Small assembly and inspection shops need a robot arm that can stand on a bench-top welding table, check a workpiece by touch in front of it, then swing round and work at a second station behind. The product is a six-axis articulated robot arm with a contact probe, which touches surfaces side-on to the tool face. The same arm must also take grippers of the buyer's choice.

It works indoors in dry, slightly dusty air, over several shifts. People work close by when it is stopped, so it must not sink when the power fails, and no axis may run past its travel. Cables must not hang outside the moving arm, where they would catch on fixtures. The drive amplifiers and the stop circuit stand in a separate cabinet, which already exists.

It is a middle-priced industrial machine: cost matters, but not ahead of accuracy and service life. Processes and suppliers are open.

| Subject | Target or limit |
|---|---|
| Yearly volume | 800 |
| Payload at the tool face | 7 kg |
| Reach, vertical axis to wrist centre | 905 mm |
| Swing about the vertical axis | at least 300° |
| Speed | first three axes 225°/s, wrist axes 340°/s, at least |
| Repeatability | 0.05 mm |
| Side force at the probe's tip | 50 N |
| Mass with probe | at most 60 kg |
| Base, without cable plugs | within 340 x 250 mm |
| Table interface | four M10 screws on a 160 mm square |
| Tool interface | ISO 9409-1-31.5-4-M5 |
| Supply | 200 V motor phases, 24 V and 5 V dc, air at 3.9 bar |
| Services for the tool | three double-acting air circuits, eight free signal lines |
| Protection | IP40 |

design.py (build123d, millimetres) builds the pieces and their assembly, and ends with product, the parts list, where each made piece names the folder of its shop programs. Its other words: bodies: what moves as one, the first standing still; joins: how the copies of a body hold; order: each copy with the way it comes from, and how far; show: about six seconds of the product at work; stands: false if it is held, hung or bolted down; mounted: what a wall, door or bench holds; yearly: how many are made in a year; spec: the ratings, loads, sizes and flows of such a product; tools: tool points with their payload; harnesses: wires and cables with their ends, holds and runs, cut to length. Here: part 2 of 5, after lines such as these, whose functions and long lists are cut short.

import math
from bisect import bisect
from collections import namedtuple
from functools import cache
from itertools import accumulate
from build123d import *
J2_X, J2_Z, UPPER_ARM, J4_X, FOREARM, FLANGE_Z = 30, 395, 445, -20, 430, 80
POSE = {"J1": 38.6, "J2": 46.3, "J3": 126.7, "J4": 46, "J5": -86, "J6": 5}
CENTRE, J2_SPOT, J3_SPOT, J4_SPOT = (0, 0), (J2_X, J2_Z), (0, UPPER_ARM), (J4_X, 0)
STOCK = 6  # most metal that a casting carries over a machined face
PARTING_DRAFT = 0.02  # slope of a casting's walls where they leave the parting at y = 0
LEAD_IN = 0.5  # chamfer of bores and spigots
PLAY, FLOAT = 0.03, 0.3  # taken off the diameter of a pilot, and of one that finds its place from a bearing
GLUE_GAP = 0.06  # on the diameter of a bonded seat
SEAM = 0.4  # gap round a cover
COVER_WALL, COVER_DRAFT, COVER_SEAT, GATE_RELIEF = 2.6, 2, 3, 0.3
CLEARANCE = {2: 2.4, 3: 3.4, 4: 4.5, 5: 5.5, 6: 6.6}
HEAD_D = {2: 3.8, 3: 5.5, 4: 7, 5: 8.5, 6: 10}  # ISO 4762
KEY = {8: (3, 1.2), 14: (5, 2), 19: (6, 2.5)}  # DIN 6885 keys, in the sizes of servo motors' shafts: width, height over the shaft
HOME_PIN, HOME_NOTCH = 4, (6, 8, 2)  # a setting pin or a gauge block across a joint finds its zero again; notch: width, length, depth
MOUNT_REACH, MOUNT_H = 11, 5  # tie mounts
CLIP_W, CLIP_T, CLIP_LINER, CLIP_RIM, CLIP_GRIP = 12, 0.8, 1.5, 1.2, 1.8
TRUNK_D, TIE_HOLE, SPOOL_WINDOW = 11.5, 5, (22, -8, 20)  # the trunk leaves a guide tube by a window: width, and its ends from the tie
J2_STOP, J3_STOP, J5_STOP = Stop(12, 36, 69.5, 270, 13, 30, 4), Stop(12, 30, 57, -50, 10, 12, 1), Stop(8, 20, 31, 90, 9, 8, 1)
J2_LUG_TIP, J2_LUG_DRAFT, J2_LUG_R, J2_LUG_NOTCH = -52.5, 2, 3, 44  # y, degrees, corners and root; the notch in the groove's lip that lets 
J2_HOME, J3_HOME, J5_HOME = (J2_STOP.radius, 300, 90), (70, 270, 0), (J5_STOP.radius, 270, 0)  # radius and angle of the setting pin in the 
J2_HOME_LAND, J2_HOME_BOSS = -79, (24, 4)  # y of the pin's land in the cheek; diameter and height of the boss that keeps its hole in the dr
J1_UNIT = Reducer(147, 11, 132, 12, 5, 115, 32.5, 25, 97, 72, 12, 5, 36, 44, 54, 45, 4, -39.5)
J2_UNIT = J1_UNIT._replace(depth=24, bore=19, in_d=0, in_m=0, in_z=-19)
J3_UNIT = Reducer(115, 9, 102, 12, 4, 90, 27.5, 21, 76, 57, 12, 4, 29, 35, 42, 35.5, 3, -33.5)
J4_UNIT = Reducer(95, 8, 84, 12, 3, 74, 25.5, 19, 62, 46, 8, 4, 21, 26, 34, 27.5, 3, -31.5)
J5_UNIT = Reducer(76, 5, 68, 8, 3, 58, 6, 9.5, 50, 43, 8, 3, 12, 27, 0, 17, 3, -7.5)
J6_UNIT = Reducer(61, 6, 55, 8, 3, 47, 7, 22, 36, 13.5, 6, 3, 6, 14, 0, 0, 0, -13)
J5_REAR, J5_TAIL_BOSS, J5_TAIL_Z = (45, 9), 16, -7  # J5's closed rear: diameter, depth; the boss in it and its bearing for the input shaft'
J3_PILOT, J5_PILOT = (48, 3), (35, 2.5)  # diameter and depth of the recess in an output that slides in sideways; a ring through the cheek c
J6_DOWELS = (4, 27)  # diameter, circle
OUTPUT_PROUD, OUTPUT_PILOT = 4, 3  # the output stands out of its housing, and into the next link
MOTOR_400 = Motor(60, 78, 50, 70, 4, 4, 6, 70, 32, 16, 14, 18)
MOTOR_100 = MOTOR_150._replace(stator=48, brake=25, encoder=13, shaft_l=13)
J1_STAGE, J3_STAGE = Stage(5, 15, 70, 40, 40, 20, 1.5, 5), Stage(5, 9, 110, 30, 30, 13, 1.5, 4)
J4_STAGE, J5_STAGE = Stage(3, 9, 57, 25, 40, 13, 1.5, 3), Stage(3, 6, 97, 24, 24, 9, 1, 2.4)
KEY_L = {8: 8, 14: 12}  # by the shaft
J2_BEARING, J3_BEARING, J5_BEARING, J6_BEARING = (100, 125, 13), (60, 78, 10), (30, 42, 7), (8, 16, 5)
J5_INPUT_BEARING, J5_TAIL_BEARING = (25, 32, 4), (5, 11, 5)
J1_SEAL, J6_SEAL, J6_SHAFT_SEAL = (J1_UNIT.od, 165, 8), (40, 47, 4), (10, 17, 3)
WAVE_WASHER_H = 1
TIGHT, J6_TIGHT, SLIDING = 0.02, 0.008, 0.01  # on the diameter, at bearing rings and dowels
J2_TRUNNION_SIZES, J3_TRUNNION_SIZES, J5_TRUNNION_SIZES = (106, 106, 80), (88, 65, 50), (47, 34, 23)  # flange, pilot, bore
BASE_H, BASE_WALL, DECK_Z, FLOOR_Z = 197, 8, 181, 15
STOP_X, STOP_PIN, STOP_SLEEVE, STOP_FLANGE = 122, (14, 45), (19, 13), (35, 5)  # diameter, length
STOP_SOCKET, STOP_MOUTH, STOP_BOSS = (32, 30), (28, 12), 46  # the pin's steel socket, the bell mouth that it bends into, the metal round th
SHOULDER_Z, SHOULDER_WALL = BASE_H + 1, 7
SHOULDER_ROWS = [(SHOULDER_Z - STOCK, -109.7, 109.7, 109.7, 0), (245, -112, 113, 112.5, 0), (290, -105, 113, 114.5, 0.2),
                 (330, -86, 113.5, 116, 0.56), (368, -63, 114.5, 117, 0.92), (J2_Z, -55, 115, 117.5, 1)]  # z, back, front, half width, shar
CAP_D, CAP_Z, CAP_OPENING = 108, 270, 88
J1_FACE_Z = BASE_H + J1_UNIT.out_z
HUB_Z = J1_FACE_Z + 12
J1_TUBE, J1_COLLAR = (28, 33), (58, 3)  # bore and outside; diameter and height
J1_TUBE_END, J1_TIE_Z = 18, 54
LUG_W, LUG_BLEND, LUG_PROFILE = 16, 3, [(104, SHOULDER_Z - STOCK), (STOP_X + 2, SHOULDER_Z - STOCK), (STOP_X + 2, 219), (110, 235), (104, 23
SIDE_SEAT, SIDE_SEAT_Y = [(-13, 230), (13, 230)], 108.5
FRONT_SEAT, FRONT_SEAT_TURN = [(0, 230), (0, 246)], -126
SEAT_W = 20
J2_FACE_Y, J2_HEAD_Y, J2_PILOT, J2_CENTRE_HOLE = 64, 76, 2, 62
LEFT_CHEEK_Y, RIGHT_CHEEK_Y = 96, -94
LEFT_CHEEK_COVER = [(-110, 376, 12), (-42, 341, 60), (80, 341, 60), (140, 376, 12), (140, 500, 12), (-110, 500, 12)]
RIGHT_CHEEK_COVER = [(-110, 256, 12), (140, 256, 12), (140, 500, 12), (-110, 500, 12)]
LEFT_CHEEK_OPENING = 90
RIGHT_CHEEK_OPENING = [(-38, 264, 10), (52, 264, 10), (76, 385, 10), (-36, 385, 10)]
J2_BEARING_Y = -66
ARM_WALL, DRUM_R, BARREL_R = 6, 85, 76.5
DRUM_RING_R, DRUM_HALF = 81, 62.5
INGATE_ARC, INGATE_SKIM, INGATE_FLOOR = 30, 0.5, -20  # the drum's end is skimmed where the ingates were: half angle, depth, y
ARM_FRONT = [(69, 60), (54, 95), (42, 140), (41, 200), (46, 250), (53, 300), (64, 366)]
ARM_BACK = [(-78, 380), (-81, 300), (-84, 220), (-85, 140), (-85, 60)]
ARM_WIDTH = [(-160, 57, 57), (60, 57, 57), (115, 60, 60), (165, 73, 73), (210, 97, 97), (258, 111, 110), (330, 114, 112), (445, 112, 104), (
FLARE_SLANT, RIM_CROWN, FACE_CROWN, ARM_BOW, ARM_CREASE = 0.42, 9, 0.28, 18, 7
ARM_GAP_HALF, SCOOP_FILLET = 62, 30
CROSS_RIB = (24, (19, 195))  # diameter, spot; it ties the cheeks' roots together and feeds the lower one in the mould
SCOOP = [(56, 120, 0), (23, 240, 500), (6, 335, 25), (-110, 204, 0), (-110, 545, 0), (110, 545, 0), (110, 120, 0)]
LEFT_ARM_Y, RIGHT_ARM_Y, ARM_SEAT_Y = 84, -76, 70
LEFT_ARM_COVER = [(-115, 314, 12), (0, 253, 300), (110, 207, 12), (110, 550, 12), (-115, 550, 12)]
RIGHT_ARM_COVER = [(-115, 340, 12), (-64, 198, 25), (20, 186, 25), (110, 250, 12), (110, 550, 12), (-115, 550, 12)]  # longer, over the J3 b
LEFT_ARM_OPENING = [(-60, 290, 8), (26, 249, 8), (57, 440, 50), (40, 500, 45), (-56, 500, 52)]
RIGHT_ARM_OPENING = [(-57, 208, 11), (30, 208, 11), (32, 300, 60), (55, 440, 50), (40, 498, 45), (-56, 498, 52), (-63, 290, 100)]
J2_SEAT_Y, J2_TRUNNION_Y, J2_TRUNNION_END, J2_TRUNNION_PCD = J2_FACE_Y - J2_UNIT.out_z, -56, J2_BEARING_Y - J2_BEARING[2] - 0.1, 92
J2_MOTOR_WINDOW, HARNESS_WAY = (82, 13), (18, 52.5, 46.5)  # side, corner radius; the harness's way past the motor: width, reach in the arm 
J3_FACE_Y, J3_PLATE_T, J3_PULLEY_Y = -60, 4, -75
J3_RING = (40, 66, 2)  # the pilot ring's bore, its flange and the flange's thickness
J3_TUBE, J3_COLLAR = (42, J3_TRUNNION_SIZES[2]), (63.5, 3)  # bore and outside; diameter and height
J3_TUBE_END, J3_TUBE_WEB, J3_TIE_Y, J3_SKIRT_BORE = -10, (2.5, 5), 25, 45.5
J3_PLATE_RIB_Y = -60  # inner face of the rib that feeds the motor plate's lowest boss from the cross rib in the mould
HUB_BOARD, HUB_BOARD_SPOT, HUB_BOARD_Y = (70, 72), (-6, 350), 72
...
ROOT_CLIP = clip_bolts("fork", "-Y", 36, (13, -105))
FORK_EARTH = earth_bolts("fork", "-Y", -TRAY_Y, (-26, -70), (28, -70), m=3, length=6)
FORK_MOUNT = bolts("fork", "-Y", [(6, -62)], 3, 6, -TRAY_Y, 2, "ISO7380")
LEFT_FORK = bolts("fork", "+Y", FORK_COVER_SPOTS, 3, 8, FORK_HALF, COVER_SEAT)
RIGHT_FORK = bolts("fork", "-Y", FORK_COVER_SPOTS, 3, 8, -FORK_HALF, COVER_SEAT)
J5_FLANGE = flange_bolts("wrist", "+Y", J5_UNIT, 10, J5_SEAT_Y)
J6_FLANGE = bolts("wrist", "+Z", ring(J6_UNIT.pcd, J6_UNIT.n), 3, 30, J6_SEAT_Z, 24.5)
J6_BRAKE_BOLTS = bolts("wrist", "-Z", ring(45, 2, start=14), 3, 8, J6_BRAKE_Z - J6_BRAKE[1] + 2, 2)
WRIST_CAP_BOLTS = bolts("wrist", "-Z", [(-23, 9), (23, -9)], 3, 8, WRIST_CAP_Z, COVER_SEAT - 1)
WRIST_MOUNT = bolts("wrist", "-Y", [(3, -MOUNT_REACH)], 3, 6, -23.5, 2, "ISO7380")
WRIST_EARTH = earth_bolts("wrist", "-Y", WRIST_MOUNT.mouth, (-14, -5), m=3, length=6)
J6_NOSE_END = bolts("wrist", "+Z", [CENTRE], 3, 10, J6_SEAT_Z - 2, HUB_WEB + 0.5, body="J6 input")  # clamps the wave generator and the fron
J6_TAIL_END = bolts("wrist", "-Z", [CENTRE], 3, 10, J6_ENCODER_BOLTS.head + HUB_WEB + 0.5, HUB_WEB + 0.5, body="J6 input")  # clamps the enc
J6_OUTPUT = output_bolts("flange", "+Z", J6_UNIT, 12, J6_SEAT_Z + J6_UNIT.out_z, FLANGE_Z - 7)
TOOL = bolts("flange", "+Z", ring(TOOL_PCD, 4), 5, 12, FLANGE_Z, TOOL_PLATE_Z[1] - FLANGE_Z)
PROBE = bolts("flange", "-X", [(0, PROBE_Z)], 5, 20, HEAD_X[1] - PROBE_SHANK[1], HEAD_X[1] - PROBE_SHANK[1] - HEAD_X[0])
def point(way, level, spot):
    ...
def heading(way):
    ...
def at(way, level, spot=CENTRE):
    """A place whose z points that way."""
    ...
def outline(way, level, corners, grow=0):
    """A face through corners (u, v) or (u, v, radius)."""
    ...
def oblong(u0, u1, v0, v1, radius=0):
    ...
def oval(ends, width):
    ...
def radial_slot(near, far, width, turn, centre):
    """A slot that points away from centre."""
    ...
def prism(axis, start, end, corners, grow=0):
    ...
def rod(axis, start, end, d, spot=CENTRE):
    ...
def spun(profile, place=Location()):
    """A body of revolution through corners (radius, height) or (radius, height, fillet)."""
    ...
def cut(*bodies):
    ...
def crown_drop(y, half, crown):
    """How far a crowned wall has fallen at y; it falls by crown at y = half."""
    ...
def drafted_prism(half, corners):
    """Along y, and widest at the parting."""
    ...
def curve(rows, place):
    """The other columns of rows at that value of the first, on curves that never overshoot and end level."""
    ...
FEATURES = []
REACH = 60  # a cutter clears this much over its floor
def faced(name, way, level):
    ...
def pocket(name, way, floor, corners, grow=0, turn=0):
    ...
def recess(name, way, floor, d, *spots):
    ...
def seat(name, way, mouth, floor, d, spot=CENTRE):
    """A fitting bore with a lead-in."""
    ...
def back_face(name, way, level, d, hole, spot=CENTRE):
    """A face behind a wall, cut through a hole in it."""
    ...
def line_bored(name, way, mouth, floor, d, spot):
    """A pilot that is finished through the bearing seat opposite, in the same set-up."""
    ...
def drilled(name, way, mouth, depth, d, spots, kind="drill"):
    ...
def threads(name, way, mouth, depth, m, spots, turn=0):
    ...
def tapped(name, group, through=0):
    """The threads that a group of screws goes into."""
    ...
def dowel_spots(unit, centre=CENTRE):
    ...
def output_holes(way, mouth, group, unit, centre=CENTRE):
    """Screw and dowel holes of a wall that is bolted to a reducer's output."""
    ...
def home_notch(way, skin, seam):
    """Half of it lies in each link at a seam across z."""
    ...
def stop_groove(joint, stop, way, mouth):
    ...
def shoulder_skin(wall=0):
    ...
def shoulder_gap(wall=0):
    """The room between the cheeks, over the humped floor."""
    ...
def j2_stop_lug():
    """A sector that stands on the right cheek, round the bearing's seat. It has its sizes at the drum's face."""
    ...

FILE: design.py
@cache
def shoulder_casting():
    with BuildPart() as outside:
        add(shoulder_skin())
        add(drafted_prism(LUG_W / 2, LUG_PROFILE))
        fillet([edge for edge in outside.edges(Select.NEW) if edge.center().Z > SHOULDER_Z], LUG_BLEND)
    with BuildPart() as gap:
        add(shoulder_gap())
        cut(j2_stop_lug())
        fillet(gap.edges(Select.NEW), J2_LUG_R)
        cut(rod("Y", J2_FACE_Y - J2_PILOT - 2, J2_HEAD_Y, J2_UNIT.out_d + 8, J2_SPOT))  # pad under the reducer's output
    with BuildPart() as hollow:
        add(shoulder_skin(SHOULDER_WALL + 0.5))
        cut(shoulder_gap(SHOULDER_WALL))
        cut(spun([(0, 0), (120, 0), (120, SHOULDER_Z + 8), (89, SHOULDER_Z + 8, 4), (84, HUB_Z - 9, 8), (48, HUB_Z + 2.5, 8), (0, HUB_Z + 2.5)]))  # bell over the J1 reducer
        cut(rod("Z", CAP_Z - 9, CAP_Z + 20, CAP_D + 10))
        cut(prism("Y", LEFT_CHEEK_Y - 9, 130, LEFT_CHEEK_COVER, SHOULDER_WALL))  # ledges under the covers
        cut(prism("Y", RIGHT_CHEEK_Y + 9, -130, RIGHT_CHEEK_COVER, SHOULDER_WALL))
        cut(rod("Y", J2_FACE_Y, J2_HEAD_Y + 2.5, J2_UNIT.out_d + 2, J2_SPOT), rod("Y", -60, RIGHT_CHEEK_Y, J2_BEARING[1] + 32, J2_SPOT))
        cut(*[rod("Y", SIDE_SEAT_Y - 14, 130, 15, spot) for spot in SIDE_SEAT])
        cut(*[rod("Y", SIDE_SEAT_Y - 14, 130, 15, spot).rotate(Axis.Z, FRONT_SEAT_TURN) for spot in FRONT_SEAT])
        add(spun([(0, 140), (72, 140), (72, J1_FACE_Z - 10), (45, J1_FACE_Z - 6), (45, J1_FACE_Z - 3), (14, J1_FACE_Z - 3), (14, HUB_Z + 8),
                  (CAP_OPENING / 2 - 3, HUB_Z + 8), (CAP_OPENING / 2 - 3, 300), (0, 300)]))
        add([rod("Y", J2_HEAD_Y + 5, 160, LEFT_CHEEK_OPENING - 6, J2_SPOT), rod("Y", 50, 90, J2_CENTRE_HOLE - 6, J2_SPOT), rod("Y", -50, -160, J2_BEARING[1] - 6, J2_SPOT)])
        add(prism("Y", J2_BEARING_Y - J2_BEARING[2] - 2, -160, RIGHT_CHEEK_OPENING))
        cut(rod("Y", -70, CHEEK_CLIP.mouth - 2.5, CLIP_W + 2, CHEEK_CLIP.spots[0]))
        cut(rod("Y", -70, SHOULDER_EARTH.mouth - 2.5, 11, SHOULDER_EARTH.spots[0]))
    return outside.part, [hollow.part, gap.part]


def make_shoulder():
    outside, hollows = shoulder_casting()
    with BuildPart() as shoulder:
        add(outside)
        for hollow in hollows:
            cut(hollow)
        faced("rim", "-Z", SHOULDER_Z)
        seat("J1 seal", "-Z", SHOULDER_Z, SHOULDER_Z + J1_SEAL[2] + 0.5, J1_SEAL[1])
        recess("room for the flange screws", "-Z", J1_FLANGE.head + 7, J1_UNIT.od + 3)
        recess("room for the reducer", "-Z", J1_FACE_Z - OUTPUT_PILOT, J1_UNIT.body + 4)
        seat("J1 output", "-Z", J1_FACE_Z - OUTPUT_PILOT, J1_FACE_Z, J1_UNIT.out_d)
        seat("guide tube", "-Z", J1_FACE_Z, HUB_Z + 4, J1_TUBE[1])
        output_holes("-Z", J1_FACE_Z, J1_OUTPUT, J1_UNIT)
        threads("tube collar", "-Z", J1_FACE_Z, HUB_Z - J1_FACE_Z + 2, COLLAR.m, COLLAR.spots)
        recess("cap seat", "+Z", CAP_Z, CAP_D + 2 * SEAM)
        recess("cap opening and hub face", "+Z", HUB_Z, CAP_OPENING)
        tapped("cap", CAP)
        pocket("cover seat", "+Y", LEFT_CHEEK_Y, LEFT_CHEEK_COVER)
        recess("face under the output screws", "+Y", J2_HEAD_Y, LEFT_CHEEK_OPENING, J2_SPOT)
        recess("centre hole", "+Y", J2_FACE_Y - 6, J2_CENTRE_HOLE, J2_SPOT)
        back_face("rim of the J2 pilot", "+Y", J2_FACE_Y - J2_PILOT, J2_UNIT.out_d + 11, J2_CENTRE_HOLE, J2_SPOT)
        back_face("J2 output face", "+Y", J2_FACE_Y, J2_UNIT.out_d - 0.8, J2_CENTRE_HOLE, J2_SPOT)
        output_holes("+Y", J2_HEAD_Y, J2_OUTPUT, J2_UNIT, J2_SPOT)
        tapped("cover", LEFT_CHEEK)
        pocket("accessory seat", "+Y", SIDE_SEAT_Y, oval(SIDE_SEAT, SEAT_W))
        threads("accessory seat", "+Y", SIDE_SEAT_Y, 8, 6, SIDE_SEAT)
        pocket("cover seat", "-Y", RIGHT_CHEEK_Y, RIGHT_CHEEK_COVER)
        seat("J2 support bearing", "-Y", RIGHT_CHEEK_Y, -62, J2_BEARING[1], J2_SPOT)  # H7, in which the outer ring slides
        line_bored("J2 pilot", "-Y", J2_FACE_Y - J2_PILOT, J2_FACE_Y, J2_UNIT.out_d, J2_SPOT)
        recess("setting pin's land", "-Y", J2_HOME_LAND, 11, *home_spots(J2_HOME, J2_SPOT))
        drilled("setting pin", "-Y", J2_HOME_LAND, 14, HOME_PIN, home_spots(J2_HOME, J2_SPOT), "ream")
        home_notch("-Y", SHOULDER_ROWS[0][3], BASE_H)
        recess("clip and earth lands", "-Y", CHEEK_CLIP.mouth, 17, *CHEEK_CLIP.spots, *SHOULDER_EARTH.spots)
        tapped("earth screw", SHOULDER_EARTH)
        tapped("clip", CHEEK_CLIP)
        tapped("cover", RIGHT_CHEEK)
        pocket("accessory seat", "+Y", SIDE_SEAT_Y, oval(FRONT_SEAT, SEAT_W - 4), turn=FRONT_SEAT_TURN)
        threads("accessory seat", "+Y", SIDE_SEAT_Y, 8, 6, FRONT_SEAT, FRONT_SEAT_TURN)
    return shoulder.part


# ---- Upper arm
def arm_half_width(x, z, column, wall):
    along = z + FLARE_SLANT * x
    width = curve(ARM_WIDTH, along)[column]
    flare = curve(ARM_WIDTH, along + 1)[column] - width
    off = x + ARM_BOW * math.sin(math.pi * min(max(z / UPPER_ARM, 0), 1)) ** 2
    crown = FACE_CROWN * (width - 45) / 70 ** 2
    return width - crown * off ** 2 - wall * math.hypot(1, flare, FLARE_SLANT * flare - 2 * crown * off)


@cache
def arm_skin(wall=0):
    """A crowned band round the side outline, cut by the two flaring faces, with a soft crease between them."""
    def arc(radius, spot, start, end):
        return [ring(2 * radius, 1, spot, turn)[0] for turn in range(start, end + 1, 15)]

    spots = arc(DRUM_R, CENTRE, -90, 15) + ARM_FRONT + arc(BARREL_R, J3_SPOT, -15, 180) + ARM_BACK + arc(DRUM_R, CENTRE, 180, 255)
    points = [point("+Y", 0, spot) for spot in spots]
    chords = [b - a for a, b in zip(points, points[1:] + points[:1])]
    inward = [(a.normalized() + b.normalized()).normalized().cross(heading("+Y")) for a, b in zip(chords[-1:] + chords, chords)]
    run = [0, *accumulate(chord.length for chord in chords)]

    def band(*levels):
        return Solid.make_loft([Wire([Edge.make_spline([p + n * (wall + crown_drop(y, 100, RIM_CROWN)) + Vector(0, y, 0) for p, n in zip(points, inward)], periodic=True, parameters=run)])
                                for y in levels])

    half = band(0, 62.5, 125).faces().sort_by(Axis.Y)[1:]
    sections = []
    for z in range(-100, 541, 20):
        left, right = (Edge.make_spline([(x, side * arm_half_width(x, z, side < 0, wall), z) for x in range(-96, 97, 32)], parameters=list(range(7))) for side in (1, -1))
        sections.append(Wire([left, Edge.make_line(left @ 1, right @ 1), right, Edge.make_line(right @ 0, left @ 0)]))
    with BuildPart() as skin:
        add(band(-125, 0, 125) if wall == ARM_WALL else Solid(Shell([*half, *[face.mirror(Plane.XZ) for face in half]])).fix())
        add(Solid.make_loft(sections), mode=Mode.INTERSECT)
        fillet([edge for edge in skin.edges() if abs(edge.center().Y) > 30], max(ARM_CREASE - wall, 3))
    return skin.part


@cache
def arm_gap(wall=0):
    """The room between the fork's cheeks, with the scoops that the forearm folds into."""
    gap = prism("Y", -ARM_GAP_HALF - wall, ARM_GAP_HALF + wall, SCOOP, wall)
    floor = [edge for edge in gap.edges() if abs(edge.center().Y) > 1 and abs(edge.center().X) < 70 and 130 < edge.center().Z < UPPER_ARM]
    return gap.fillet(SCOOP_FILLET + wall, floor)


def mount_pad(spot):
    """The land under a tie mount."""
    return oval([(spot[0] - MOUNT_REACH, spot[1]), spot], 12)


@cache
def upper_arm_casting():
    with BuildPart() as outside:
        add(arm_skin())
        add(spun([(0, -DRUM_HALF - 3), (DRUM_RING_R, -DRUM_HALF - 3), (DRUM_RING_R + 1.5, 0), (DRUM_RING_R, DRUM_HALF + 3), (0, DRUM_HALF + 3)], at("+Y", 0)))
    with BuildPart() as gap:
        add(arm_gap())
        cut(rod("Y", J3_FACE_Y + 2.5, -ARM_SEAT_Y, J3_UNIT.out_d + 1, J3_SPOT))  # pad under the reducer's output
    with BuildPart() as hollow:
        add(arm_skin(ARM_WALL))
        cut(prism("Y", LEFT_ARM_Y - 8, 130, LEFT_ARM_COVER, ARM_WALL))  # ledges under the covers
        cut(prism("Y", RIGHT_ARM_Y + 11, -130, RIGHT_ARM_COVER, ARM_WALL))
        cut(rod("Y", J2_SEAT_Y - 14, 70, 2 * DRUM_R - 6), rod("Y", J2_TRUNNION_Y + 11, -70, 2 * DRUM_R - 6))  # the drum's end walls
        cut(rod("Y", J2_TRUNNION_Y + 11 + J2_HOME_BOSS[1], J2_TRUNNION_Y, J2_HOME_BOSS[0], *home_spots(J2_HOME)))
        cut(prism("Y", -2.5, 2.5, [(-90, 30), (-66, 60, 20), (-66, 170, 20), (-90, 200)]))  # rib along the back
        cut(rod("Y", -110, 110, *CROSS_RIB))
        add([rod("Y", 0, 120, J2_UNIT.body - 6), rod("Y", J2_SEAT_Y + 3, 120, J2_UNIT.od - 4), rod("Y", 0, -120, J2_MOTOR_WINDOW[0] - 5),
             rod("Y", J2_TRUNNION_Y - 3, -120, J2_TRUNNION_SIZES[1] - 6)])
        add([prism("Y", ARM_SEAT_Y, 170, LEFT_ARM_OPENING), prism("Y", -ARM_GAP_HALF, -170, RIGHT_ARM_OPENING)])
        cut(arm_gap(ARM_WALL))
        boss = ARM_SEAT_Y + 2.5
        cut(rod("Y", ARM_GAP_HALF, boss, 90, J3_SPOT), rod("Y", -ARM_GAP_HALF, -boss, 72, J3_SPOT))
        cut(rod("Y", ARM_GAP_HALF, stop_top(J3_STOP, BARREL_HALF) + 2, 2 * J3_STOP.d, stop_spot(J3_STOP, J3_SPOT)))
        cut(*[prism("Y", -57, -boss, oval([spot, (spot[0] + 25, spot[1])] if spot[0] > 0 else [(spot[0] - 25, spot[1]), spot], 11)) for spot in J3_PLATE.spots])
        x, z = CROSS_RIB[1]
        cut(prism("Y", J3_PLATE_RIB_Y, -boss, oblong(x, DRUM_R, z, J3_PLATE.spots[-1][1])))
        cut(*[rod("Y", 48, HUB_BOARD_Y + 2.5, 9, spot) for spot in HUB_BOLTS.spots], *[rod("Y", 48, ARM_CLIP.mouth + 2.5, CLIP_W, spot) for spot in ARM_CLIP.spots + ARM_EARTH.spots])
        cut(prism("Y", 48, HUB_BOARD_Y + 2.5, mount_pad(*ARM_MOUNT.spots)))
        add([rod("Y", 50, 90, J3_BEARING[0] - 1, J3_SPOT), rod("Y", -50, -90, J3_PILOT[0] - 6, J3_SPOT)])
    return outside.part, [hollow.part, gap.part]


def harness_way(reach):
    half = HARNESS_WAY[0] / 2
    return oblong(-reach, -28, -half, half, 7.5)


def ingate_stubs():
    radius, slant, half = DRUM_R - INGATE_SKIM, math.radians(INGATE_ARC), 62
    tip = -radius / math.cos(slant)
    near, far = tip + half * math.tan(slant), -radius - 24
    return [(0, tip, radius), (-half, near, 10.5), (-half, far, 10.5), (half, far, 10.5), (half, near, 10.5)]

def make_upper_arm():
    outside, hollows = upper_arm_casting()
    with BuildPart() as arm:
        add(outside)
        for hollow in hollows:
            cut(hollow)
        pocket("cover seat", "+Y", LEFT_ARM_Y, LEFT_ARM_COVER)
        recess("relief for the cover's gate mark", "+Y", LEFT_ARM_Y - GATE_RELIEF, 10, (0, UPPER_ARM + 67))
        recess("drum face", "+Y", DRUM_HALF, 2 * DRUM_R)
        pocket("ingate stubs", "+Y", INGATE_FLOOR, ingate_stubs())
        recess("room for the J2 flange", "+Y", J2_SEAT_Y, J2_UNIT.od + 2)
        seat("J2 reducer", "+Y", J2_SEAT_Y, J2_SEAT_Y - 16, J2_UNIT.body)
        recess("trunnion face", "+Y", ARM_SEAT_Y, 92, J3_SPOT)
        recess("stop pin's boss", "+Y", stop_top(J3_STOP, BARREL_HALF), 2 * J3_STOP.d + 2, stop_spot(J3_STOP, J3_SPOT))
        drilled("stop pin", "+Y", stop_top(J3_STOP, BARREL_HALF), 21, J3_STOP.d - TIGHT, [stop_spot(J3_STOP, J3_SPOT)], "ream")
        seat("J3 trunnion", "+Y", ARM_SEAT_Y, ARM_GAP_HALF - 2, J3_TRUNNION_SIZES[1], J3_SPOT)
        recess("board posts", "+Y", HUB_BOARD_Y, 12, *HUB_BOLTS.spots)
        recess("clip and earth lands", "+Y", ARM_CLIP.mouth, CLIP_W + 3, *ARM_CLIP.spots, *ARM_EARTH.spots)
        pocket("tie mount land", "+Y", HUB_BOARD_Y, mount_pad(*ARM_MOUNT.spots), 1.5)
        tapped("J2 reducer", J2_FLANGE)
        tapped("trunnion", J3_TRUNNION, ARM_SEAT_Y - ARM_GAP_HALF)
        tapped("hub board", HUB_BOLTS)
        tapped("clip", ARM_CLIP)
        tapped("tie mount", ARM_MOUNT)
        tapped("earth screw", ARM_EARTH)
        tapped("cover", LEFT_ARM)
        pocket("cover seat", "-Y", RIGHT_ARM_Y, RIGHT_ARM_COVER)
        pocket("motor plate and output screw faces", "-Y", -ARM_SEAT_Y, RIGHT_ARM_OPENING, 0.5)
        recess("drum face", "-Y", -DRUM_HALF, 2 * DRUM_R)
        seat("J2 trunnion", "-Y", -DRUM_HALF, J2_TRUNNION_Y, J2_TRUNNION_SIZES[1])
        side, corner = J2_MOTOR_WINDOW
        pocket("way in for the J2 motor", "-Y", J2_TRUNNION_Y + 13, oblong(-side / 2, side / 2, -side / 2, side / 2, corner))
        pocket("way for the harness", "-Y", J2_TRUNNION_Y + 13, harness_way(HARNESS_WAY[1]))
        stop_groove("J2", J2_STOP, "-Y", -DRUM_HALF)
        notch = [(*ring(2 * math.hypot(reach, J2_LUG_NOTCH / 2), 1, start=J2_STOP.turn + POSE["J2"] + side * math.degrees(math.atan2(J2_LUG_NOTCH / 2, reach)))[0], 5.5)
                 for reach, side in ((J2_STOP.radius - 5, 1), (J2_STOP.radius - 5, -1), (DRUM_R + 6, -1), (DRUM_R + 6, 1))]
        pocket("way in for the stop lug", "-Y", J2_STOP.depth - DRUM_HALF, notch)
        drilled("J2 setting pin", "-Y", J2_STOP.depth - DRUM_HALF, 5, HOME_PIN, home_spots(J2_HOME), "ream")
        drilled("J3 setting pin", "-Y", -ARM_SEAT_Y, 10, HOME_PIN, home_spots(J3_HOME, J3_SPOT), "ream")
        land = J3_RING[2] - ARM_SEAT_Y
        recess("pilot ring's flange", "-Y", land, J3_RING[1] + 1, J3_SPOT)
        seat("pilot ring", "-Y", land, J3_FACE_Y + 4, J3_PILOT[0], J3_SPOT)
        back_face("J3 output face", "-Y", J3_FACE_Y, J3_UNIT.out_d + 4, J3_PILOT[0], J3_SPOT)
        output_holes("-Y", land, J3_OUTPUT, J3_UNIT, J3_SPOT)
        tapped("trunnion", J2_TRUNNION)
        tapped("motor plate", J3_PLATE)
        tapped("cover", RIGHT_ARM)
    return arm.part


# ---- Elbow housing
def neck(wall, under):
    sections = []
    for z, ridge, eaves, half in NECK_ROWS:
        ridge, eaves, half = J4_X - ridge + wall, J4_X - eaves + wall * 0.7, half - wall
        with BuildSketch(Plane.XY.offset(z)) as section:
            with BuildLine():
                ThreePointArc((eaves, -half), (ridge, 0), (eaves, half))
                Polyline((eaves, half), (under - PARTING_DRAFT * half, half), (under, 0), (under - PARTING_DRAFT * half, -half), (eaves, -half))
            make_face()
            fillet([corner for corner in section.vertices() if abs(corner.Y) > 1], NECK_R - 1 if wall else NECK_R)
        sections.append(section.sketch.face().outer_wire())
    return Solid.make_loft(sections)


def barrel(radius, half, crown):
    with BuildPart() as drum:
        with BuildSketch():
            with BuildLine():
                for side in (half, -half):
                    ThreePointArc(*[(radius - crown_drop(y, half, crown), y) for y in (0, side / 2, side)])
                Polyline((radius - crown, half), (0, half), (0, -half), (radius - crown, -half))
            make_face()
        revolve(axis=Axis.Y)
    return drum.part


def pad_holes(z, spacing):
    return [(-spacing / 2, z), (spacing / 2, z)]


@cache
def elbow_housing_casting():
    with BuildPart() as outside:
        add(barrel(BARREL_R, BARREL_HALF + 3, BARREL_CROWN))
        add(neck(0, NECK_UNDER - 0.2))
        seam_z, seam_width, seam_depth = NECK_SEAM
        cut(rod("Z", seam_z, seam_z + seam_width, 200) - neck(seam_depth, NECK_UNDER + STOCK))
        add(prism("X", NECK_UNDER - 3, NECK_UNDER + STOCK, HATCH_OUTLINE) & drafted_prism(50, oblong(0, NECK_UNDER + 3.5, HATCH_OUTLINE[0][1], HATCH_OUTLINE[2][1])))
        for z, spacing, face in PADS:
            tip = spacing / 2 + 7
            pad = [(-tip, z - 6, 6), (0, z - PAD_W / 2 - 1, 100), (tip, z - 6, 6), (tip, z + 6, 6), (0, z + PAD_W / 2 + 1, 100), (-tip, z + 6, 6)]
            add(prism("X", face - STOCK, J4_X - 35, pad) & drafted_prism(50, oblong(face - 3, 0, 0, NECK_END)))
    with BuildPart() as hollow:
        add(neck(ELBOW_WALL, NECK_UNDER - ELBOW_WALL))
        cut(rod("Z", BULKHEAD_Z, NECK_END + REACH, 200), rod("Y", J3_SEAT_Y + 12, -70, 2 * BARREL_R - 8), rod("Y", 46, 70, 2 * BARREL_R - 8))
        add(spun([(0, J3_SEAT_Y + 12), (BARREL_R - ELBOW_WALL - 1, J3_SEAT_Y + 12, 4), (BARREL_R - ELBOW_WALL - 2, 46, 4), (0, 46)], at("+Y", 0)))
        cut(*[rod("X", -80, RAIL_X + 2.5, 12, spot) for spot in RAIL.spots + NECK_EARTH.spots])
        cut(*[rod("X", -80, face + 15, 13, spot) for z, spacing, face in PADS for spot in pad_holes(z, spacing)])
        add([rod("Y", 0, -120, J3_UNIT.body - 6), rod("Y", J3_SEAT_Y - 3, -120, 126), rod("Y", 0, 120, 66)])
        add([rod("Z", BULKHEAD_Z - 5, NECK_END + REACH, J4_UNIT.body - 6, J4_SPOT), rod("Z", J4_SEAT_Z + 3, NECK_END + REACH, J4_UNIT.od - 4, J4_SPOT)])
        add(prism("X", NECK_UNDER - 10, NECK_UNDER + REACH, HATCH_OPENING))
    return outside.part, [hollow.part]


def make_elbow_housing():
    outside, hollows = elbow_housing_casting()
    with BuildPart() as elbow:
        add(outside)
        cut(*hollows)
        faced("barrel end", "-Y", -BARREL_HALF)
        recess("room for the J3 flange", "-Y", J3_SEAT_Y, 132)
        seat("J3 reducer", "-Y", J3_SEAT_Y, J3_SEAT_Y + 14, J3_UNIT.body)
        tapped("J3 reducer", J3_FLANGE)
        drilled("setting pin", "-Y", -BARREL_HALF, 8, HOME_PIN, home_spots(J3_HOME), "ream")
        faced("barrel end", "+Y", BARREL_HALF)
        seat("J3 support bearing", "+Y", BARREL_HALF, BARREL_HALF - J3_BEARING[2] - WAVE_WASHER_H, J3_BEARING[1] - TIGHT)
        recess("room for the inner ring", "+Y", 44, J3_BEARING[1] - 7)
        stop_groove("J3", J3_STOP, "+Y", BARREL_HALF)
        faced("neck end", "+Z", NECK_END)
        recess("room for the J4 flange", "+Z", J4_SEAT_Z, J4_UNIT.od + 2, J4_SPOT)
        seat("J4 reducer", "+Z", J4_SEAT_Z, BULKHEAD_Z - 2, J4_UNIT.body, J4_SPOT)
        tapped("J4 reducer", J4_FLANGE)
        pocket("stop key", "+Z", J4_STOP_Z, radial_slot(*J4_STOP_KEY, J4_STOP_TURN, J4_SPOT), -0.01)
        pocket("hatch face", "+X", NECK_UNDER, HATCH_OUTLINE, 2)
        pocket("motor bracket seat", "+X", J4_BRACKET.mouth, oblong(J4_FOOT[0] - 2, J4_FOOT[1] + 2, 234, J4_FOOT[2] + 1, 3.5))
        recess("rail and earth posts", "+X", RAIL_X, 22, *RAIL.spots, *NECK_EARTH.spots)
        home_notch("+X", NECK_UNDER, NECK_END)
        tapped("motor bracket", J4_BRACKET)
        tapped("rail", RAIL)
        tapped("earth screws", NECK_EARTH)
        tapped("hatch", HATCH, ELBOW_WALL + 1.5)
        for z, spacing, face in PADS:
            pocket("accessory pad", "-X", face, oval(pad_holes(z, spacing), PAD_W + 6))
            threads("accessory pad", "-X", face, 9, 5, pad_holes(z, spacing))
    return elbow.part


# ---- Forearm fork
def fork_outline(y, grow, root):
    lean = math.atan2(FORK_ROOT_HALF - FORK_TIP_R, -FORK_ROOT)
    r = FORK_TIP_R + grow
    x, z = r * math.cos(lean), r * math.sin(lean)
    half = x + (z - root) * math.tan(lean)
    corners = [(-x, y, z), (-half, y, root), (half, y, root), (x, y, z)]
    return Wire([Edge.make_three_point_arc((x, y, z), (0, y, r), (-x, y, z)), *[Edge.make_line(a, b) for a, b in zip(corners, corners[1:])]])


@cache
def fork_casting():
    with BuildPart() as outside:
        half = FORK_HALF + 2.5
        add(Solid.make_loft([fork_outline(y, FORK_CROWN - crown_drop(y, half, FORK_CROWN), FORK_ROOT - STOCK + PARTING_DRAFT * y) for y in (0, half / 2, half)]))
        mirror(about=Plane.XZ)
    with BuildPart() as gap:
        add([prism("X", -90, 90, FORK_GAP), rod("Y", -CHEEK_RING[1], CHEEK_RING[1], CHEEK_RING[0])])
        cut(rod("Y", J5_FACE_Y - 2, FORK_HALF, J5_UNIT.out_d + 2))  # pad under the reducer's output
    with BuildPart() as hollow:
        inner = TRAY[1][0] - 1
        add(prism("X", -inner, inner, oblong(-36, 34, J4_HEAD_Z - 1, CROTCH_Z - FORK_WALL, 4)))
        cut(rod("Z", FORK_ROOT, J4_HEAD_Z + 2, 53))
        add(prism("Y", 0, 110, oblong(0.4 - inner, -1, TRAY[0][1] + 1.5, CROTCH_Z - FORK_WALL - 0.5, 3)))  # windows for the motor and the cables
        add(prism("Y", -1, -110, oblong(0.4 - inner, 32, TRAY[0][1] + 1.5, CROTCH_Z - FORK_WALL - 0.5, 3)))
        for side, tray in ((1, TRAY), (-1, CABLE_TRAY)):
            add(prism("Y", side * (TRAY_Y + 2), side * 105, tray, -2.5))
        add([rod("Z", FORK_ROOT - REACH, CROTCH_Z - 10, J4_COLLAR_D - 5), rod("Z", CROTCH_Z - 10, CROTCH_Z + 5, PLUG_D - 5)])
    return outside.part, [hollow.part, gap.part]


def make_fork():
    outside, hollows = fork_casting()
    with BuildPart() as fork:
        add(outside)
        for hollow in hollows:
            cut(hollow)
        faced("cover face", "+Y", FORK_HALF)
        pocket("belt tray", "+Y", TRAY_Y, TRAY)
        pocket("motor plate seat", "+Y", J5_PLATE_Y, J5_PLATE_OUTLINE, 2)
        pocket("motor window", "+Y", 30, J5_MOTOR_WINDOW)
        land = J5_OUTPUT.head - J5_RETAINER[2]
        recess("face under the retainer", "+Y", land, J5_RETAINER[1] + 1)
        seat("pilot ring", "+Y", land, J5_FACE_Y - 3, J5_PILOT[0])
        back_face("J5 output face", "+Y", J5_FACE_Y, J5_UNIT.out_d + 5, J5_PILOT[0])
        output_holes("+Y", land, J5_OUTPUT, J5_UNIT)
        tapped("motor plate", J5_PLATE, 9)
        threads("clip", "+Y", J5_PLATE_Y, 11, ROOT_CLIP.m, ROOT_CLIP.spots)
        tapped("cover", LEFT_FORK)
        faced("cover face", "-Y", -FORK_HALF)
        pocket("cable tray", "-Y", -TRAY_Y, CABLE_TRAY)
        seat("J5 trunnion", "-Y", -TRAY_Y, -WRIST_HALF, J5_TRUNNION_SIZES[1])
        tapped("trunnion", J5_TRUNNION, FORK_WALL)
        drilled("stop pin", "-Y", -FORK_HALF, 13, J5_STOP.d - TIGHT, [stop_spot(J5_STOP)], "ream")
        drilled("setting pin", "-Y", -TRAY_Y, 8, HOME_PIN, home_spots(J5_HOME, CENTRE), "ream")
        tapped("earth screws", FORK_EARTH)
        recess("clip land", "-Y", ROOT_CLIP.mouth, *ROOT_CLIP_LAND)
        tapped("tie mount", FORK_MOUNT, FORK_WALL)
        tapped("cover", RIGHT_FORK)
        faced("root", "-Z", FORK_ROOT)
        recess("room for the reducer", "-Z", J4_FACE_Z - OUTPUT_PILOT, J4_UNIT.body + 3)
        drilled("J4 stop pin", "-Z", FORK_ROOT, 11, J4_STOP_PIN[0] - TIGHT, ring(2 * J4_STOP_PIN[2], 1, start=J4_STOP_TURN + 180), "ream")
        seat("J4 output", "-Z", J4_FACE_Z - OUTPUT_PILOT, J4_FACE_Z, J4_UNIT.out_d)
        recess("guide tube's lip", "-Z", J4_FACE_Z + J4_TUBE_LIP[1] + 0.15, J4_TUBE_LIP[0] + 0.4)
        seat("guide tube", "-Z", J4_FACE_Z + J4_TUBE_LIP[1] + 0.15, J4_HEAD_Z + 3, J4_COLLAR_D)
        back_face("face under the output screws", "-Z", J4_HEAD_Z, 55, J4_COLLAR_D)
        output_holes("-Z", J4_FACE_Z, J4_OUTPUT, J4_UNIT)
        recess("plug hole", "+Z", CROTCH_Z - FORK_WALL - 2, PLUG_D)
        width, length, depth = HOME_NOTCH
        edge = NECK_UNDER - depth - J4_X
        pocket("homing notch", "-Z", FORK_ROOT + length, oblong(edge, edge + length, -width / 2, width / 2, width / 2 - 0.1))
    return fork.part


# ---- Wrist body
@cache
def wrist_body_casting():
    with BuildPart() as outside:
        add(barrel(WRIST_R + 1, WRIST_HALF + 2, 2))
        add(spun([(0, 5), (38.5, 5), (38.5, 30, 40), (NOSE_ROOT_D / 2, J6_SEAT_Z), (NOSE_ROOT_D / 2, J6_SEAT_Z + 3), (0, J6_SEAT_Z + 3)]))
    with BuildPart() as hollow:
        add([rod("Z", J6_STATOR_Z + 2, 100, J6_STATOR[1] - 4), rod("Z", J6_BRAKE_Z - 5, -100, J6_STATOR[1] - 4)])
        add(rod("Y", WRIST_MOUNT.mouth - 2, -100, 33))
    return outside.part, [hollow.part]


def make_wrist_body():
    outside, hollows = wrist_body_casting()
    with BuildPart() as wrist:
        add(outside)
        cut(*hollows)
        faced("reducer side", "+Y", WRIST_HALF)
        recess("room for the J5 flange", "+Y", J5_SEAT_Y, J5_UNIT.od + 1)
        seat("J5 reducer", "+Y", J5_SEAT_Y, J5_SEAT_Y - J5_UNIT.depth - 0.5, J5_UNIT.body)
        recess("room for the reducer's rear", "+Y", J5_SEAT_Y - J5_REAR[1] - FLOAT, J5_REAR[0] + 1)
        tapped("J5 reducer", J5_FLANGE)
        faced("bearing side", "-Y", -WRIST_HALF)
        seat("J5 support bearing", "-Y", -WRIST_HALF, J5_BEARING[2] + WAVE_WASHER_H - WRIST_HALF, J5_BEARING[1] - TIGHT)
        recess("cable room", "-Y", WRIST_MOUNT.mouth, 37)
        pocket("way for the leads", "-Y", -13, oblong(-10, -2, -16, 6, 3.5))
        stop_groove("J5", J5_STOP, "-Y", -WRIST_HALF)
        drilled("setting pin", "-Y", -WRIST_HALF, 8, HOME_PIN, home_spots(J5_HOME), "ream")
        tapped("tie mount", WRIST_MOUNT)
        tapped("earth screw", WRIST_EARTH)
        faced("nose", "+Z", J6_SEAT_Z)
        seat("J6 reducer", "+Z", J6_SEAT_Z, J6_SHIELD_Z, J6_UNIT.body)
        seat("bearing shield", "+Z", J6_SHIELD_Z, J6_FRONT_Z - 0.5, J6_SHIELD[1])
        seat("stator", "+Z", J6_FRONT_Z - 0.5, J6_STATOR_Z, J6_STATOR[1] + GLUE_GAP)
        recess("room for the motor's leads", "+Z", J6_BEARING_Z + J6_BEARING[2], 32)
        seat("shaft bearing", "+Z", J6_BEARING_Z + J6_BEARING[2], J6_BEARING_Z, J6_BEARING[1] + PLAY)
        tapped("J6 reducer", J6_FLANGE)
        pocket("cap seat", "-Z", WRIST_CAP_Z, WRIST_CAP)
        recess("brake room", "-Z", J6_BRAKE_Z - 3, J6_BRAKE[0] + 4)
        seat("brake", "-Z", J6_BRAKE_Z - 3, J6_BRAKE_Z + 0.5, J6_BRAKE[0] + SLIDING)
        recess("shaft hole", "-Z", J6_BEARING_Z + 1, 13)
        recess("relief for the cap's gate mark", "-Z", WRIST_CAP_Z + GATE_RELIEF, 2 * WRIST_CAP[2][1] - 0.2)
        recess("seats of the brake's ears", "-Z", J6_BRAKE_BOLTS.mouth, 12, *J6_BRAKE_BOLTS.spots)
        tapped("brake", J6_BRAKE_BOLTS)
        tapped("cap", WRIST_CAP_BOLTS)
    return wrist.part


# ---- Moulded covers: each is its outside less the room under it
def drafted(face, way):
    normal = face if face.normal_at().dot(heading(way)) > 0 else -face
    return Solid.extrude_taper(normal, heading(way) * 45, COVER_DRAFT)


def screwed_shell(outside, room, group):
    """Adds a boss and a sunk seat for each screw."""
    rise = 45 * math.tan(math.radians(1))
    well = HEAD_D[group.m] / 2 + 0.5
    with BuildPart() as outer:
        add(outside)
        cut(*[Solid.make_cone(well, well + rise, 45, Plane(at(group.way, group.head, spot))) for spot in group.spots])
    with BuildPart() as inner:
        add(room)
        cut(*[Solid.make_cone(well + 2, well + 2 + rise, 45, Plane(at(group.way, group.mouth - 2 * sense(group.way), spot))) for spot in group.spots])
    return outer.part, inner.part.solids().sort_by(SortBy.VOLUME)[-1], group


def skin_shell(skin, corners, group):
    """The part of a link's skin that lies over a cover's seat."""
    outside = skin(0) & drafted(outline(group.way, group.mouth, corners, -SEAM), group.way)
    room = skin(COVER_WALL) & drafted(outline(group.way, group.mouth - sense(group.way), corners, -SEAM - COVER_WALL), group.way)
    return screwed_shell(outside, room, group)


def screw_holes(group, past=1):
    return [rod(group.way[1], group.mouth - past * sense(group.way), group.head, CLEARANCE[group.m], spot) for spot in group.spots]


def cover(outside, room, group):
    with BuildPart() as shell:
        add(outside)
        cut(room, *screw_holes(group))
    return shell.part


def left_cheek_cover_shell():
    return skin_shell(shoulder_skin, LEFT_CHEEK_COVER, LEFT_CHEEK)


def right_cheek_cover_shell():
    return skin_shell(shoulder_skin, RIGHT_CHEEK_COVER, RIGHT_CHEEK)


def left_arm_cover_shell():
    return skin_shell(arm_skin, LEFT_ARM_COVER, LEFT_ARM)


def right_arm_cover_shell():
    return skin_shell(arm_skin, RIGHT_ARM_COVER, RIGHT_ARM)


def wrist_cap_shell():
    return skin_shell(lambda wall: barrel(WRIST_R + 1 - wall, WRIST_HALF + 2, 2), WRIST_CAP, WRIST_CAP_BOLTS)


def shoulder_cap_shell():
    def dome(wall, level):
        rim = Solid.make_cone(CAP_D / 2 - wall, CAP_D / 2 - wall - 1, 30, Plane.XY.offset(level))
        return rim - shoulder_gap(wall)

    return screwed_shell(dome(0, CAP_Z), dome(COVER_WALL, CAP_Z - 1), CAP)


def fork_cover_shell():
    def lid(wall, level):
        top = FORK_HALF + FORK_COVER_H - wall
        body = Solid.make_loft([fork_outline(y, -wall - lean, FORK_ROOT + wall + lean) for y, lean in ((level, 0), (top, 0.5))], ruled=True)
        return body.fillet(FORK_COVER_R - wall, body.faces().sort_by(Axis.Y)[-1].edges())

    return screwed_shell(lid(0, FORK_HALF), lid(FORK_COVER_WALL, FORK_HALF - 1), LEFT_FORK)


def make_left_cheek_cover():
    return cover(*left_cheek_cover_shell())


def make_right_cheek_cover():
    return cover(*right_cheek_cover_shell())


def make_left_arm_cover():
    return cover(*left_arm_cover_shell())


def make_right_arm_cover():
    return cover(*right_arm_cover_shell())


def make_shoulder_cap():
    return cover(*shoulder_cap_shell())


def make_fork_cover():
    return cover(*fork_cover_shell())


def make_wrist_cap():
    return cover(*wrist_cap_shell())


# ---- Turned pieces. Steps are (diameter, z of its end), from z = start upward.
def stepped(start, steps, bore=False):
    """The contour (radius, z) of a row of steps, with its outer corners broken."""
    way, contour = (-1 if bore else 1), []
    for k, (d, end) in enumerate(steps):
        r, low = d / 2, steps[k - 1][1] if k else start
        drops = [way * (d - steps[i][0]) / 2 if 0 <= i < len(steps) else 9 for i in (k - 1, k + 1)]
        first, last = (min(LEAD_IN, drop / 3) if drop > 0 and d else 0 for drop in drops)
        contour += [(r - way * first, low), (r, low + first)] if first else [(r, low)]
        contour += [(r, end - last), (r - way * last, end)] if last else [(r, end)]
    return contour


def turned(outer, inner=None):
    inner = inner or [(0, outer[0][1]), (0, outer[-1][1])]
    FEATURES.append(dict(kind="turn", outer=outer, inner=inner))
    revolve(outline("+Y", 0, outer + inner[::-1]), Axis.Z)


def grooves(outside, d, width, starts):
    FEATURES.append(dict(kind="turn groove", outside=outside, d=d, width=width, starts=starts))
    cut(*[spun(oblong(d / 2, outside, z, z + width)) for z in starts])


def bolt_circle(group, centre=CENTRE):
    """A group's spots as a piece sees them whose z points toward the heads."""
    return [(u - centre[0], (v - centre[1]) * (-1 if group.way == "+Y" else 1)) for u, v in group.spots]


def make_j2_trunnion():
    """Its bearing, pressed on at the bench, centres it before the screws are tightened; both slide out together, and the motor after them."""
    shoulder, end = J2_TRUNNION_Y - J2_BEARING_Y, J2_TRUNNION_Y - J2_TRUNNION_END
    _, pilot, bore = J2_TRUNNION_SIZES
    with BuildPart() as trunnion:
        turned(stepped(0, [(pilot - FLOAT, shoulder), (J2_BEARING[0] + TIGHT, end)]), stepped(0, [(bore, end)], True))
        pocket("way for the harness", "+Z", -1, harness_way(HARNESS_WAY[2]))
        threads("clip plate's posts", "+Z", end, 10, J2_CLIP_POSTS.m, J2_CLIP_POSTS.spots)
        pocket("room for the harness's bend", "-Z", shoulder - 4, harness_way(HARNESS_WAY[2] + 3), 0.5)
        drilled("screw holes", "+Z", end, end + 0.5, CLEARANCE[J2_TRUNNION.m], bolt_circle(J2_TRUNNION))
    return trunnion.part


def trunnion(bearing, group, centre, face, sizes, flare):
    """A hollow stub axle whose flange lies on z = 0; its bearing centres it before its screws are tightened, and the cables pass through it."""
    flange_d, pilot, bore = sizes
    flange, wall = abs(group.head - group.mouth), abs(group.mouth) - face
    low, r = -wall - WAVE_WASHER_H - bearing[2], bore / 2
    turned(stepped(low, [(bearing[0] - SLIDING, -wall), (pilot - FLOAT, 0), (flange_d, flange)]), [(r + 1.5, low), (r, low + 1.5), (r, flange - flare), (r + flare, flange)])
    drilled("screw holes", "+Z", flange, flange + 0.5, CLEARANCE[group.m], bolt_circle(group, centre))


def make_j3_trunnion():
    with BuildPart() as axle:
        trunnion(J3_BEARING, J3_TRUNNION, J3_SPOT, BARREL_HALF, J3_TRUNNION_SIZES, LEAD_IN)
        threads("guide tube's collar", "+Z", J3_TRUNNION.head - J3_TRUNNION.mouth, 6, J3_COLLAR_BOLTS.m, bolt_circle(J3_COLLAR_BOLTS, J3_SPOT))
    return axle.part


def make_j5_trunnion():
    with BuildPart() as axle:
        trunnion(J5_BEARING, J5_TRUNNION, CENTRE, WRIST_HALF, J5_TRUNNION_SIZES, 4)
    return axle.part

def keyway(d, end):
    key, proud = KEY[d]
    pocket("keyway", "+X", d / 2 + proud - key, oblong(-key / 2, key / 2, end - KEY_L[d], end + key, key / 2 - 0.1), -0.01)  # DIN 6885, P9


def make_quill_shaft():
    """Takes the J3 belt's torque through the hollow reducer to its input end."""
    d, shoulder = MOTOR_400.shaft, J3_INPUT.mouth - J3_PULLEY_Y
    end = shoulder + J3_STAGE.pulley_w
    with BuildPart() as shaft:
        turned(stepped(-3, [(J3_UNIT.in_d + 1, 0), (J3_UNIT.bore - PLAY, J3_INPUT.mouth - J3_FACE_Y), (20, shoulder), (d - SLIDING, end)]))
        drilled("screw holes", "-Z", -3, 4, CLEARANCE[3], ring(J3_UNIT.in_pcd, 6))
        keyway(d, end)
    return shaft.part


def make_j5_input_shaft():
    """Carries the wave generator, bolted on at z = 0, between two bearings: one in the pilot ring, and one in the reducer's rear."""
    d, (journal, _, width) = MOTOR_100.shaft, J5_INPUT_BEARING
    seated, heads, shoulder = (y - J5_INPUT.mouth for y in (J5_FACE_Y + width, J5_INPUT.head, J5_PULLEY_Y))
    tail, end = J5_SEAT_Y + J5_TAIL_Z - J5_INPUT.mouth, shoulder + J5_STAGE.pulley_w
    tail_d, tail_top = J5_TAIL_BEARING[0], tail + J5_TAIL_BEARING[2]
    with BuildPart() as shaft:
        turned(stepped(tail, [(tail_d + J6_TIGHT, tail_top), (tail_d + 1.8, tail_top + 1), (J5_UNIT.bore - SLIDING, 0), (journal + J6_TIGHT, seated),
                              (J5_UNIT.shaft, seated + 1.5), (d + 1.6, shoulder), (d - SLIDING, end)]))
        recess("screw heads", "+Z", heads, 6, *J5_INPUT.spots)
        drilled("screw holes", "+Z", heads, heads + 0.5, CLEARANCE[J5_INPUT.m], J5_INPUT.spots)
        keyway(d, end)
    return shaft.part


def make_j3_pilot_ring():
    """Centres the cheek on the reducer's output, and carries the elbow while it is dowelled. Its flange lies on z = 0, under the output screws."""
    (d, depth), (bore, flange, t) = J3_PILOT, J3_RING
    low = t - ARM_SEAT_Y - J3_FACE_Y - depth + FLOAT
    with BuildPart() as pilot:
        turned(stepped(low, [(d - PLAY, 0), (flange, t)]), stepped(low, [(bore, t)], True))
        drilled("screw and dowel holes", "+Z", t, t + 0.5, CLEARANCE[J3_OUTPUT.m], [*bolt_circle(J3_OUTPUT, J3_SPOT), *dowel_spots(J3_UNIT)])
    return pilot.part


def make_j5_pilot_ring():
    """Centres the cheek and the input shaft's bearing on the reducer's output, whose face lies on z = 0. The bearing's retainer shuts it in."""
    (d, depth), (_, outside, width) = J5_PILOT, J5_INPUT_BEARING
    with BuildPart() as pilot:
        turned(stepped(-depth, [(d - SLIDING, width - PLAY)]), stepped(-depth, [(J5_RETAINER[0], 0), (outside + SLIDING, width - PLAY)], True))
    return pilot.part


def make_j1_stop_socket():
    """Spreads the stop pin's load in the base. In a crash the soft pin bends over into the bell mouth; it is then drawn and replaced."""
    bore, low = (STOP_PIN[0] + GLUE_GAP) / 2, -STOP_SOCKET[1]
    with BuildPart() as socket:
        turned(stepped(low, [(STOP_SOCKET[0] - GLUE_GAP, -STOP_FLANGE[1]), (STOP_FLANGE[0], 0)]),
               [(bore + LEAD_IN, low), (bore, low + LEAD_IN), (bore, -STOP_MOUTH[1]), (STOP_MOUTH[0] / 2, 0)])
    return socket.part


def make_j6_shaft():
    """Its journals end inside the bearings, so that the end screws clamp hubs and inner rings against the shoulders."""
    low, top, rotor = J6_TAIL_END.mouth, J6_NOSE_END.mouth, J6_STATOR_Z + 2
    (bore, _, width), tip, shoulder = J6_BEARING, J6_SHAFT_END - SLIDING, 11
    with BuildPart() as shaft:
        turned(stepped(low, [(tip, J6_BEARING_Z + 0.3), (bore + J6_TIGHT, J6_BEARING_Z + width), (shoulder, J6_STATOR_Z), (19, rotor),
                             (J6_ROTOR[0] - PLAY, rotor + J6_ROTOR[2]), (shoulder, J6_FRONT_Z), (bore + J6_TIGHT, J6_FRONT_Z + width - 0.3), (tip, top)]))
        for start, end in ((low - 4, J6_BEARING_Z - 1), (J6_FRONT_Z + width + 1, top + 4)):
            pocket("driving flat", "+X", J6_SHAFT_END / 2 - FLAT, oblong(-6, 6, start, end, 3.2))
        tapped("end screw", J6_NOSE_END)
        tapped("end screw", J6_TAIL_END)
    return shaft.part


def make_j6_bearing_shield():
    """Closes the motor; the front bearing slides in it against a wave washer, and its lip seal keeps the gear's grease out."""
    flange, pilot, bore, thickness = J6_SHIELD
    top = J6_SHIELD_Z + thickness
    with BuildPart() as shield:
        turned(stepped(J6_FRONT_Z, [(pilot + 2 * TIGHT, J6_SHIELD_Z), (flange, top)]),
               stepped(J6_FRONT_Z, [(J6_BEARING[1] + SLIDING + J6_SHIELD_CLOSURE, J6_SHIELD_Z), (bore, top - J6_SHAFT_SEAL[2]), (J6_SHAFT_SEAL[1], top)], True))
    return shield.part


def spool_end(tube, tie, window_way, tie_way):
    """The trunk leaves a guide tube by a window, and is tied to its outside a quarter of a turn further."""
    (bore, outside), (width, start, end) = tube, SPOOL_WINDOW
    pocket("window", window_way, -bore / 4, oblong(-width / 2, width / 2, tie + start, tie + end, 7.5))
    drilled("tie holes", tie_way, -outside / 2, (outside - bore) / 2 + 1, TIE_HOLE, [(0, tie + side * TIE_HOLE) for side in (-1, 1)])


def make_j1_guide_tube():
    """Turns with the shoulder; its lower end is the spool of the trunk's coil in the base."""
    low, r = J1_TUBE_END - HUB_Z, J1_TUBE[0] / 2
    with BuildPart() as tube:
        turned(stepped(low, [(J1_TUBE[1] - 0.1, 0), J1_COLLAR]), [(r, low), (r, -1), (r + 3, J1_COLLAR[1])])
        drilled("screw holes", "+Z", J1_COLLAR[1], J1_COLLAR[1] + 1, CLEARANCE[3], COLLAR.spots)
        spool_end(J1_TUBE, J1_TIE_Z - HUB_Z, "-X", "-Y")
    return tube.part


def make_j3_guide_tube():
    """Lines the trunnion, and is the spool of the trunk's coil in the elbow's barrel. Its web and skirt cover the quill shaft's spinning flange."""
    low, under, over, tie = (y - J3_TRUNNION.head for y in (J3_TUBE_END, *J3_TUBE_WEB, J3_TIE_Y))
    r, skirt, top = J3_TUBE[0] / 2, J3_SKIRT_BORE / 2, J3_COLLAR[1]
    with BuildPart() as tube:
        turned(stepped(low, [(J3_TUBE[1] - FLOAT, 0), J3_COLLAR]), [(skirt, low), (skirt, under), (0, under), (0, over), (r, over), (r, -1), (r + 3, top)])
        drilled("screw holes", "+Z", top, top + 1, CLEARANCE[3], bolt_circle(J3_COLLAR_BOLTS, J3_SPOT))
        spool_end(J3_TUBE, tie, "-Y", "-X")
    return tube.part


def make_j4_guide_tube():
    low, collar, r = J4_INPUT.head - 3 - FOREARM - J4_FACE_Z, J4_HEAD_Z - J4_FACE_Z, J4_TUBE[0] / 2
    with BuildPart() as tube:
        turned(stepped(low, [(J4_TUBE[1], 0), J4_TUBE_LIP, (J4_COLLAR_D - 0.1, collar)]), [(r + 0.8, low), (r, low + 0.8), (r, 0), (r + 5, collar)])
    return tube.part


def make_nose_ring():
    bores = [(J6_UNIT.od + 0.2, J6_SEAT_Z + J6_UNIT.flange), (J6_UNIT.body + 0.05, J6_OUTPUT.mouth - OUTPUT_PILOT), (2 * J6_STOP_TIPS[1] + 0.6, NOSE_END - J6_SEAL[2]), (J6_SEAL[1], NOSE_END)]
    with BuildPart() as nose:
        turned([*stepped(J6_SEAT_Z + 0.2, [(NOSE_ROOT_D, NOSE_END)])[:2], (NOSE_ROOT_D / 2, J6_SEAT_Z + J6_UNIT.flange), (NOSE_D / 2, NOSE_CONE_Z), *stepped(NOSE_CONE_Z, [(NOSE_D, NOSE_END)])[2:]], stepped(J6_SEAT_Z + 0.2, bores, True))
        recess("screw heads", "+Z", J6_FLANGE.head, 6, *J6_FLANGE.spots)
        drilled("screw holes", "+Z", J6_FLANGE.head, J6_FLANGE.head - bores[0][1] + 0.5, CLEARANCE[3], J6_FLANGE.spots)
        drilled("stop pin", "+X", NOSE_D / 2, 12, J6_STOP_PIN[0] - TIGHT, [(0, J6_STOP_Z)], "ream")
        for side in (1, -1):
            pocket("gauge flat", "+Z", NOSE_FLAT[1], oblong(-16, 16, side * NOSE_FLAT[0], side * (NOSE_FLAT[0] + 12), 5.5))
    return nose.part


def make_tool_flange():
    low = J6_OUTPUT.mouth - OUTPUT_PILOT
    with BuildPart() as flange:  # ISO 9409-1-31.5-4-M5
        turned(stepped(low, [(TOOL_SPIGOT - 0.02, FLANGE_Z)]), stepped(low, [(J6_UNIT.out_d, J6_OUTPUT.mouth), (0, J6_OUTPUT.head), (TOOL_RECESS, FLANGE_Z)], True))
        drilled("screw holes", "+Z", J6_OUTPUT.head, J6_OUTPUT.head - J6_OUTPUT.mouth + 0.5, CLEARANCE[3], J6_OUTPUT.spots)
        drilled("pin hole", "+Z", FLANGE_Z, 6, TOOL_PIN, [(TOOL_PCD / 2, 0)], "ream")
        tapped("tool screws", TOOL)
        drilled("dowels", "-Z", J6_OUTPUT.mouth, 6, J6_DOWELS[0] - TIGHT, dowel_spots(J6_UNIT), "ream")
        drilled("stop pin", "-X", -TOOL_SPIGOT / 2, 10, J6_STOP_PIN[0] - TIGHT, [(0, J6_STOP_Z)], "ream")
    return flange.part


def make_probe_stem():
    """z runs from the head's underside toward the blade."""
    collar, blade = PROBE_NECK[1], BLADE_X - HEAD_X[1]
    with BuildPart() as stem:
        turned(stepped(-PROBE_SHANK[1], [(PROBE_SHANK[0] - 0.2, 0), PROBE_NECK, (PROBE_COLLAR[0], collar + PROBE_COLLAR[1]), (9, blade), (BLADE_PIN[0] - 2 * PLAY, blade + BLADE_PIN[1])]))
        pitch = PROBE_COLLAR[1] / (PROBE_RIBS + 1)
        grooves(PROBE_COLLAR[0], PROBE_COLLAR[0] - 3, 1.6, [collar + pitch * k - 0.8 for k in range(1, PROBE_RIBS + 1)])
        threads("draw screw", "-Z", -PROBE_SHANK[1], 10, PROBE.m, [CENTRE])
    return stem.part


def make_probe_tip():
    width, thick, length = BLADE
    with BuildPart() as blade:
        with BuildSketch():
            RectangleRounded(width, thick, BLADE_R)
        extrude(amount=length)
        faced("tip", "+Z", length)
        faced("root", "-Z", 0)
        drilled("stem", "-Z", 0, BLADE_PIN[1] + 2, BLADE_PIN[0], [CENTRE], "ream")
    return blade.part


# ---- Printed tool bracket
def strut(start, end, d):
    way = Vector(end) - Vector(start)
    return Solid.extrude(Plane(start, z_dir=way) * Face.make_rect(d, d), way)


def peg_spots():
    return [spot for spot in TOOL.spots if spot[0] < 0]
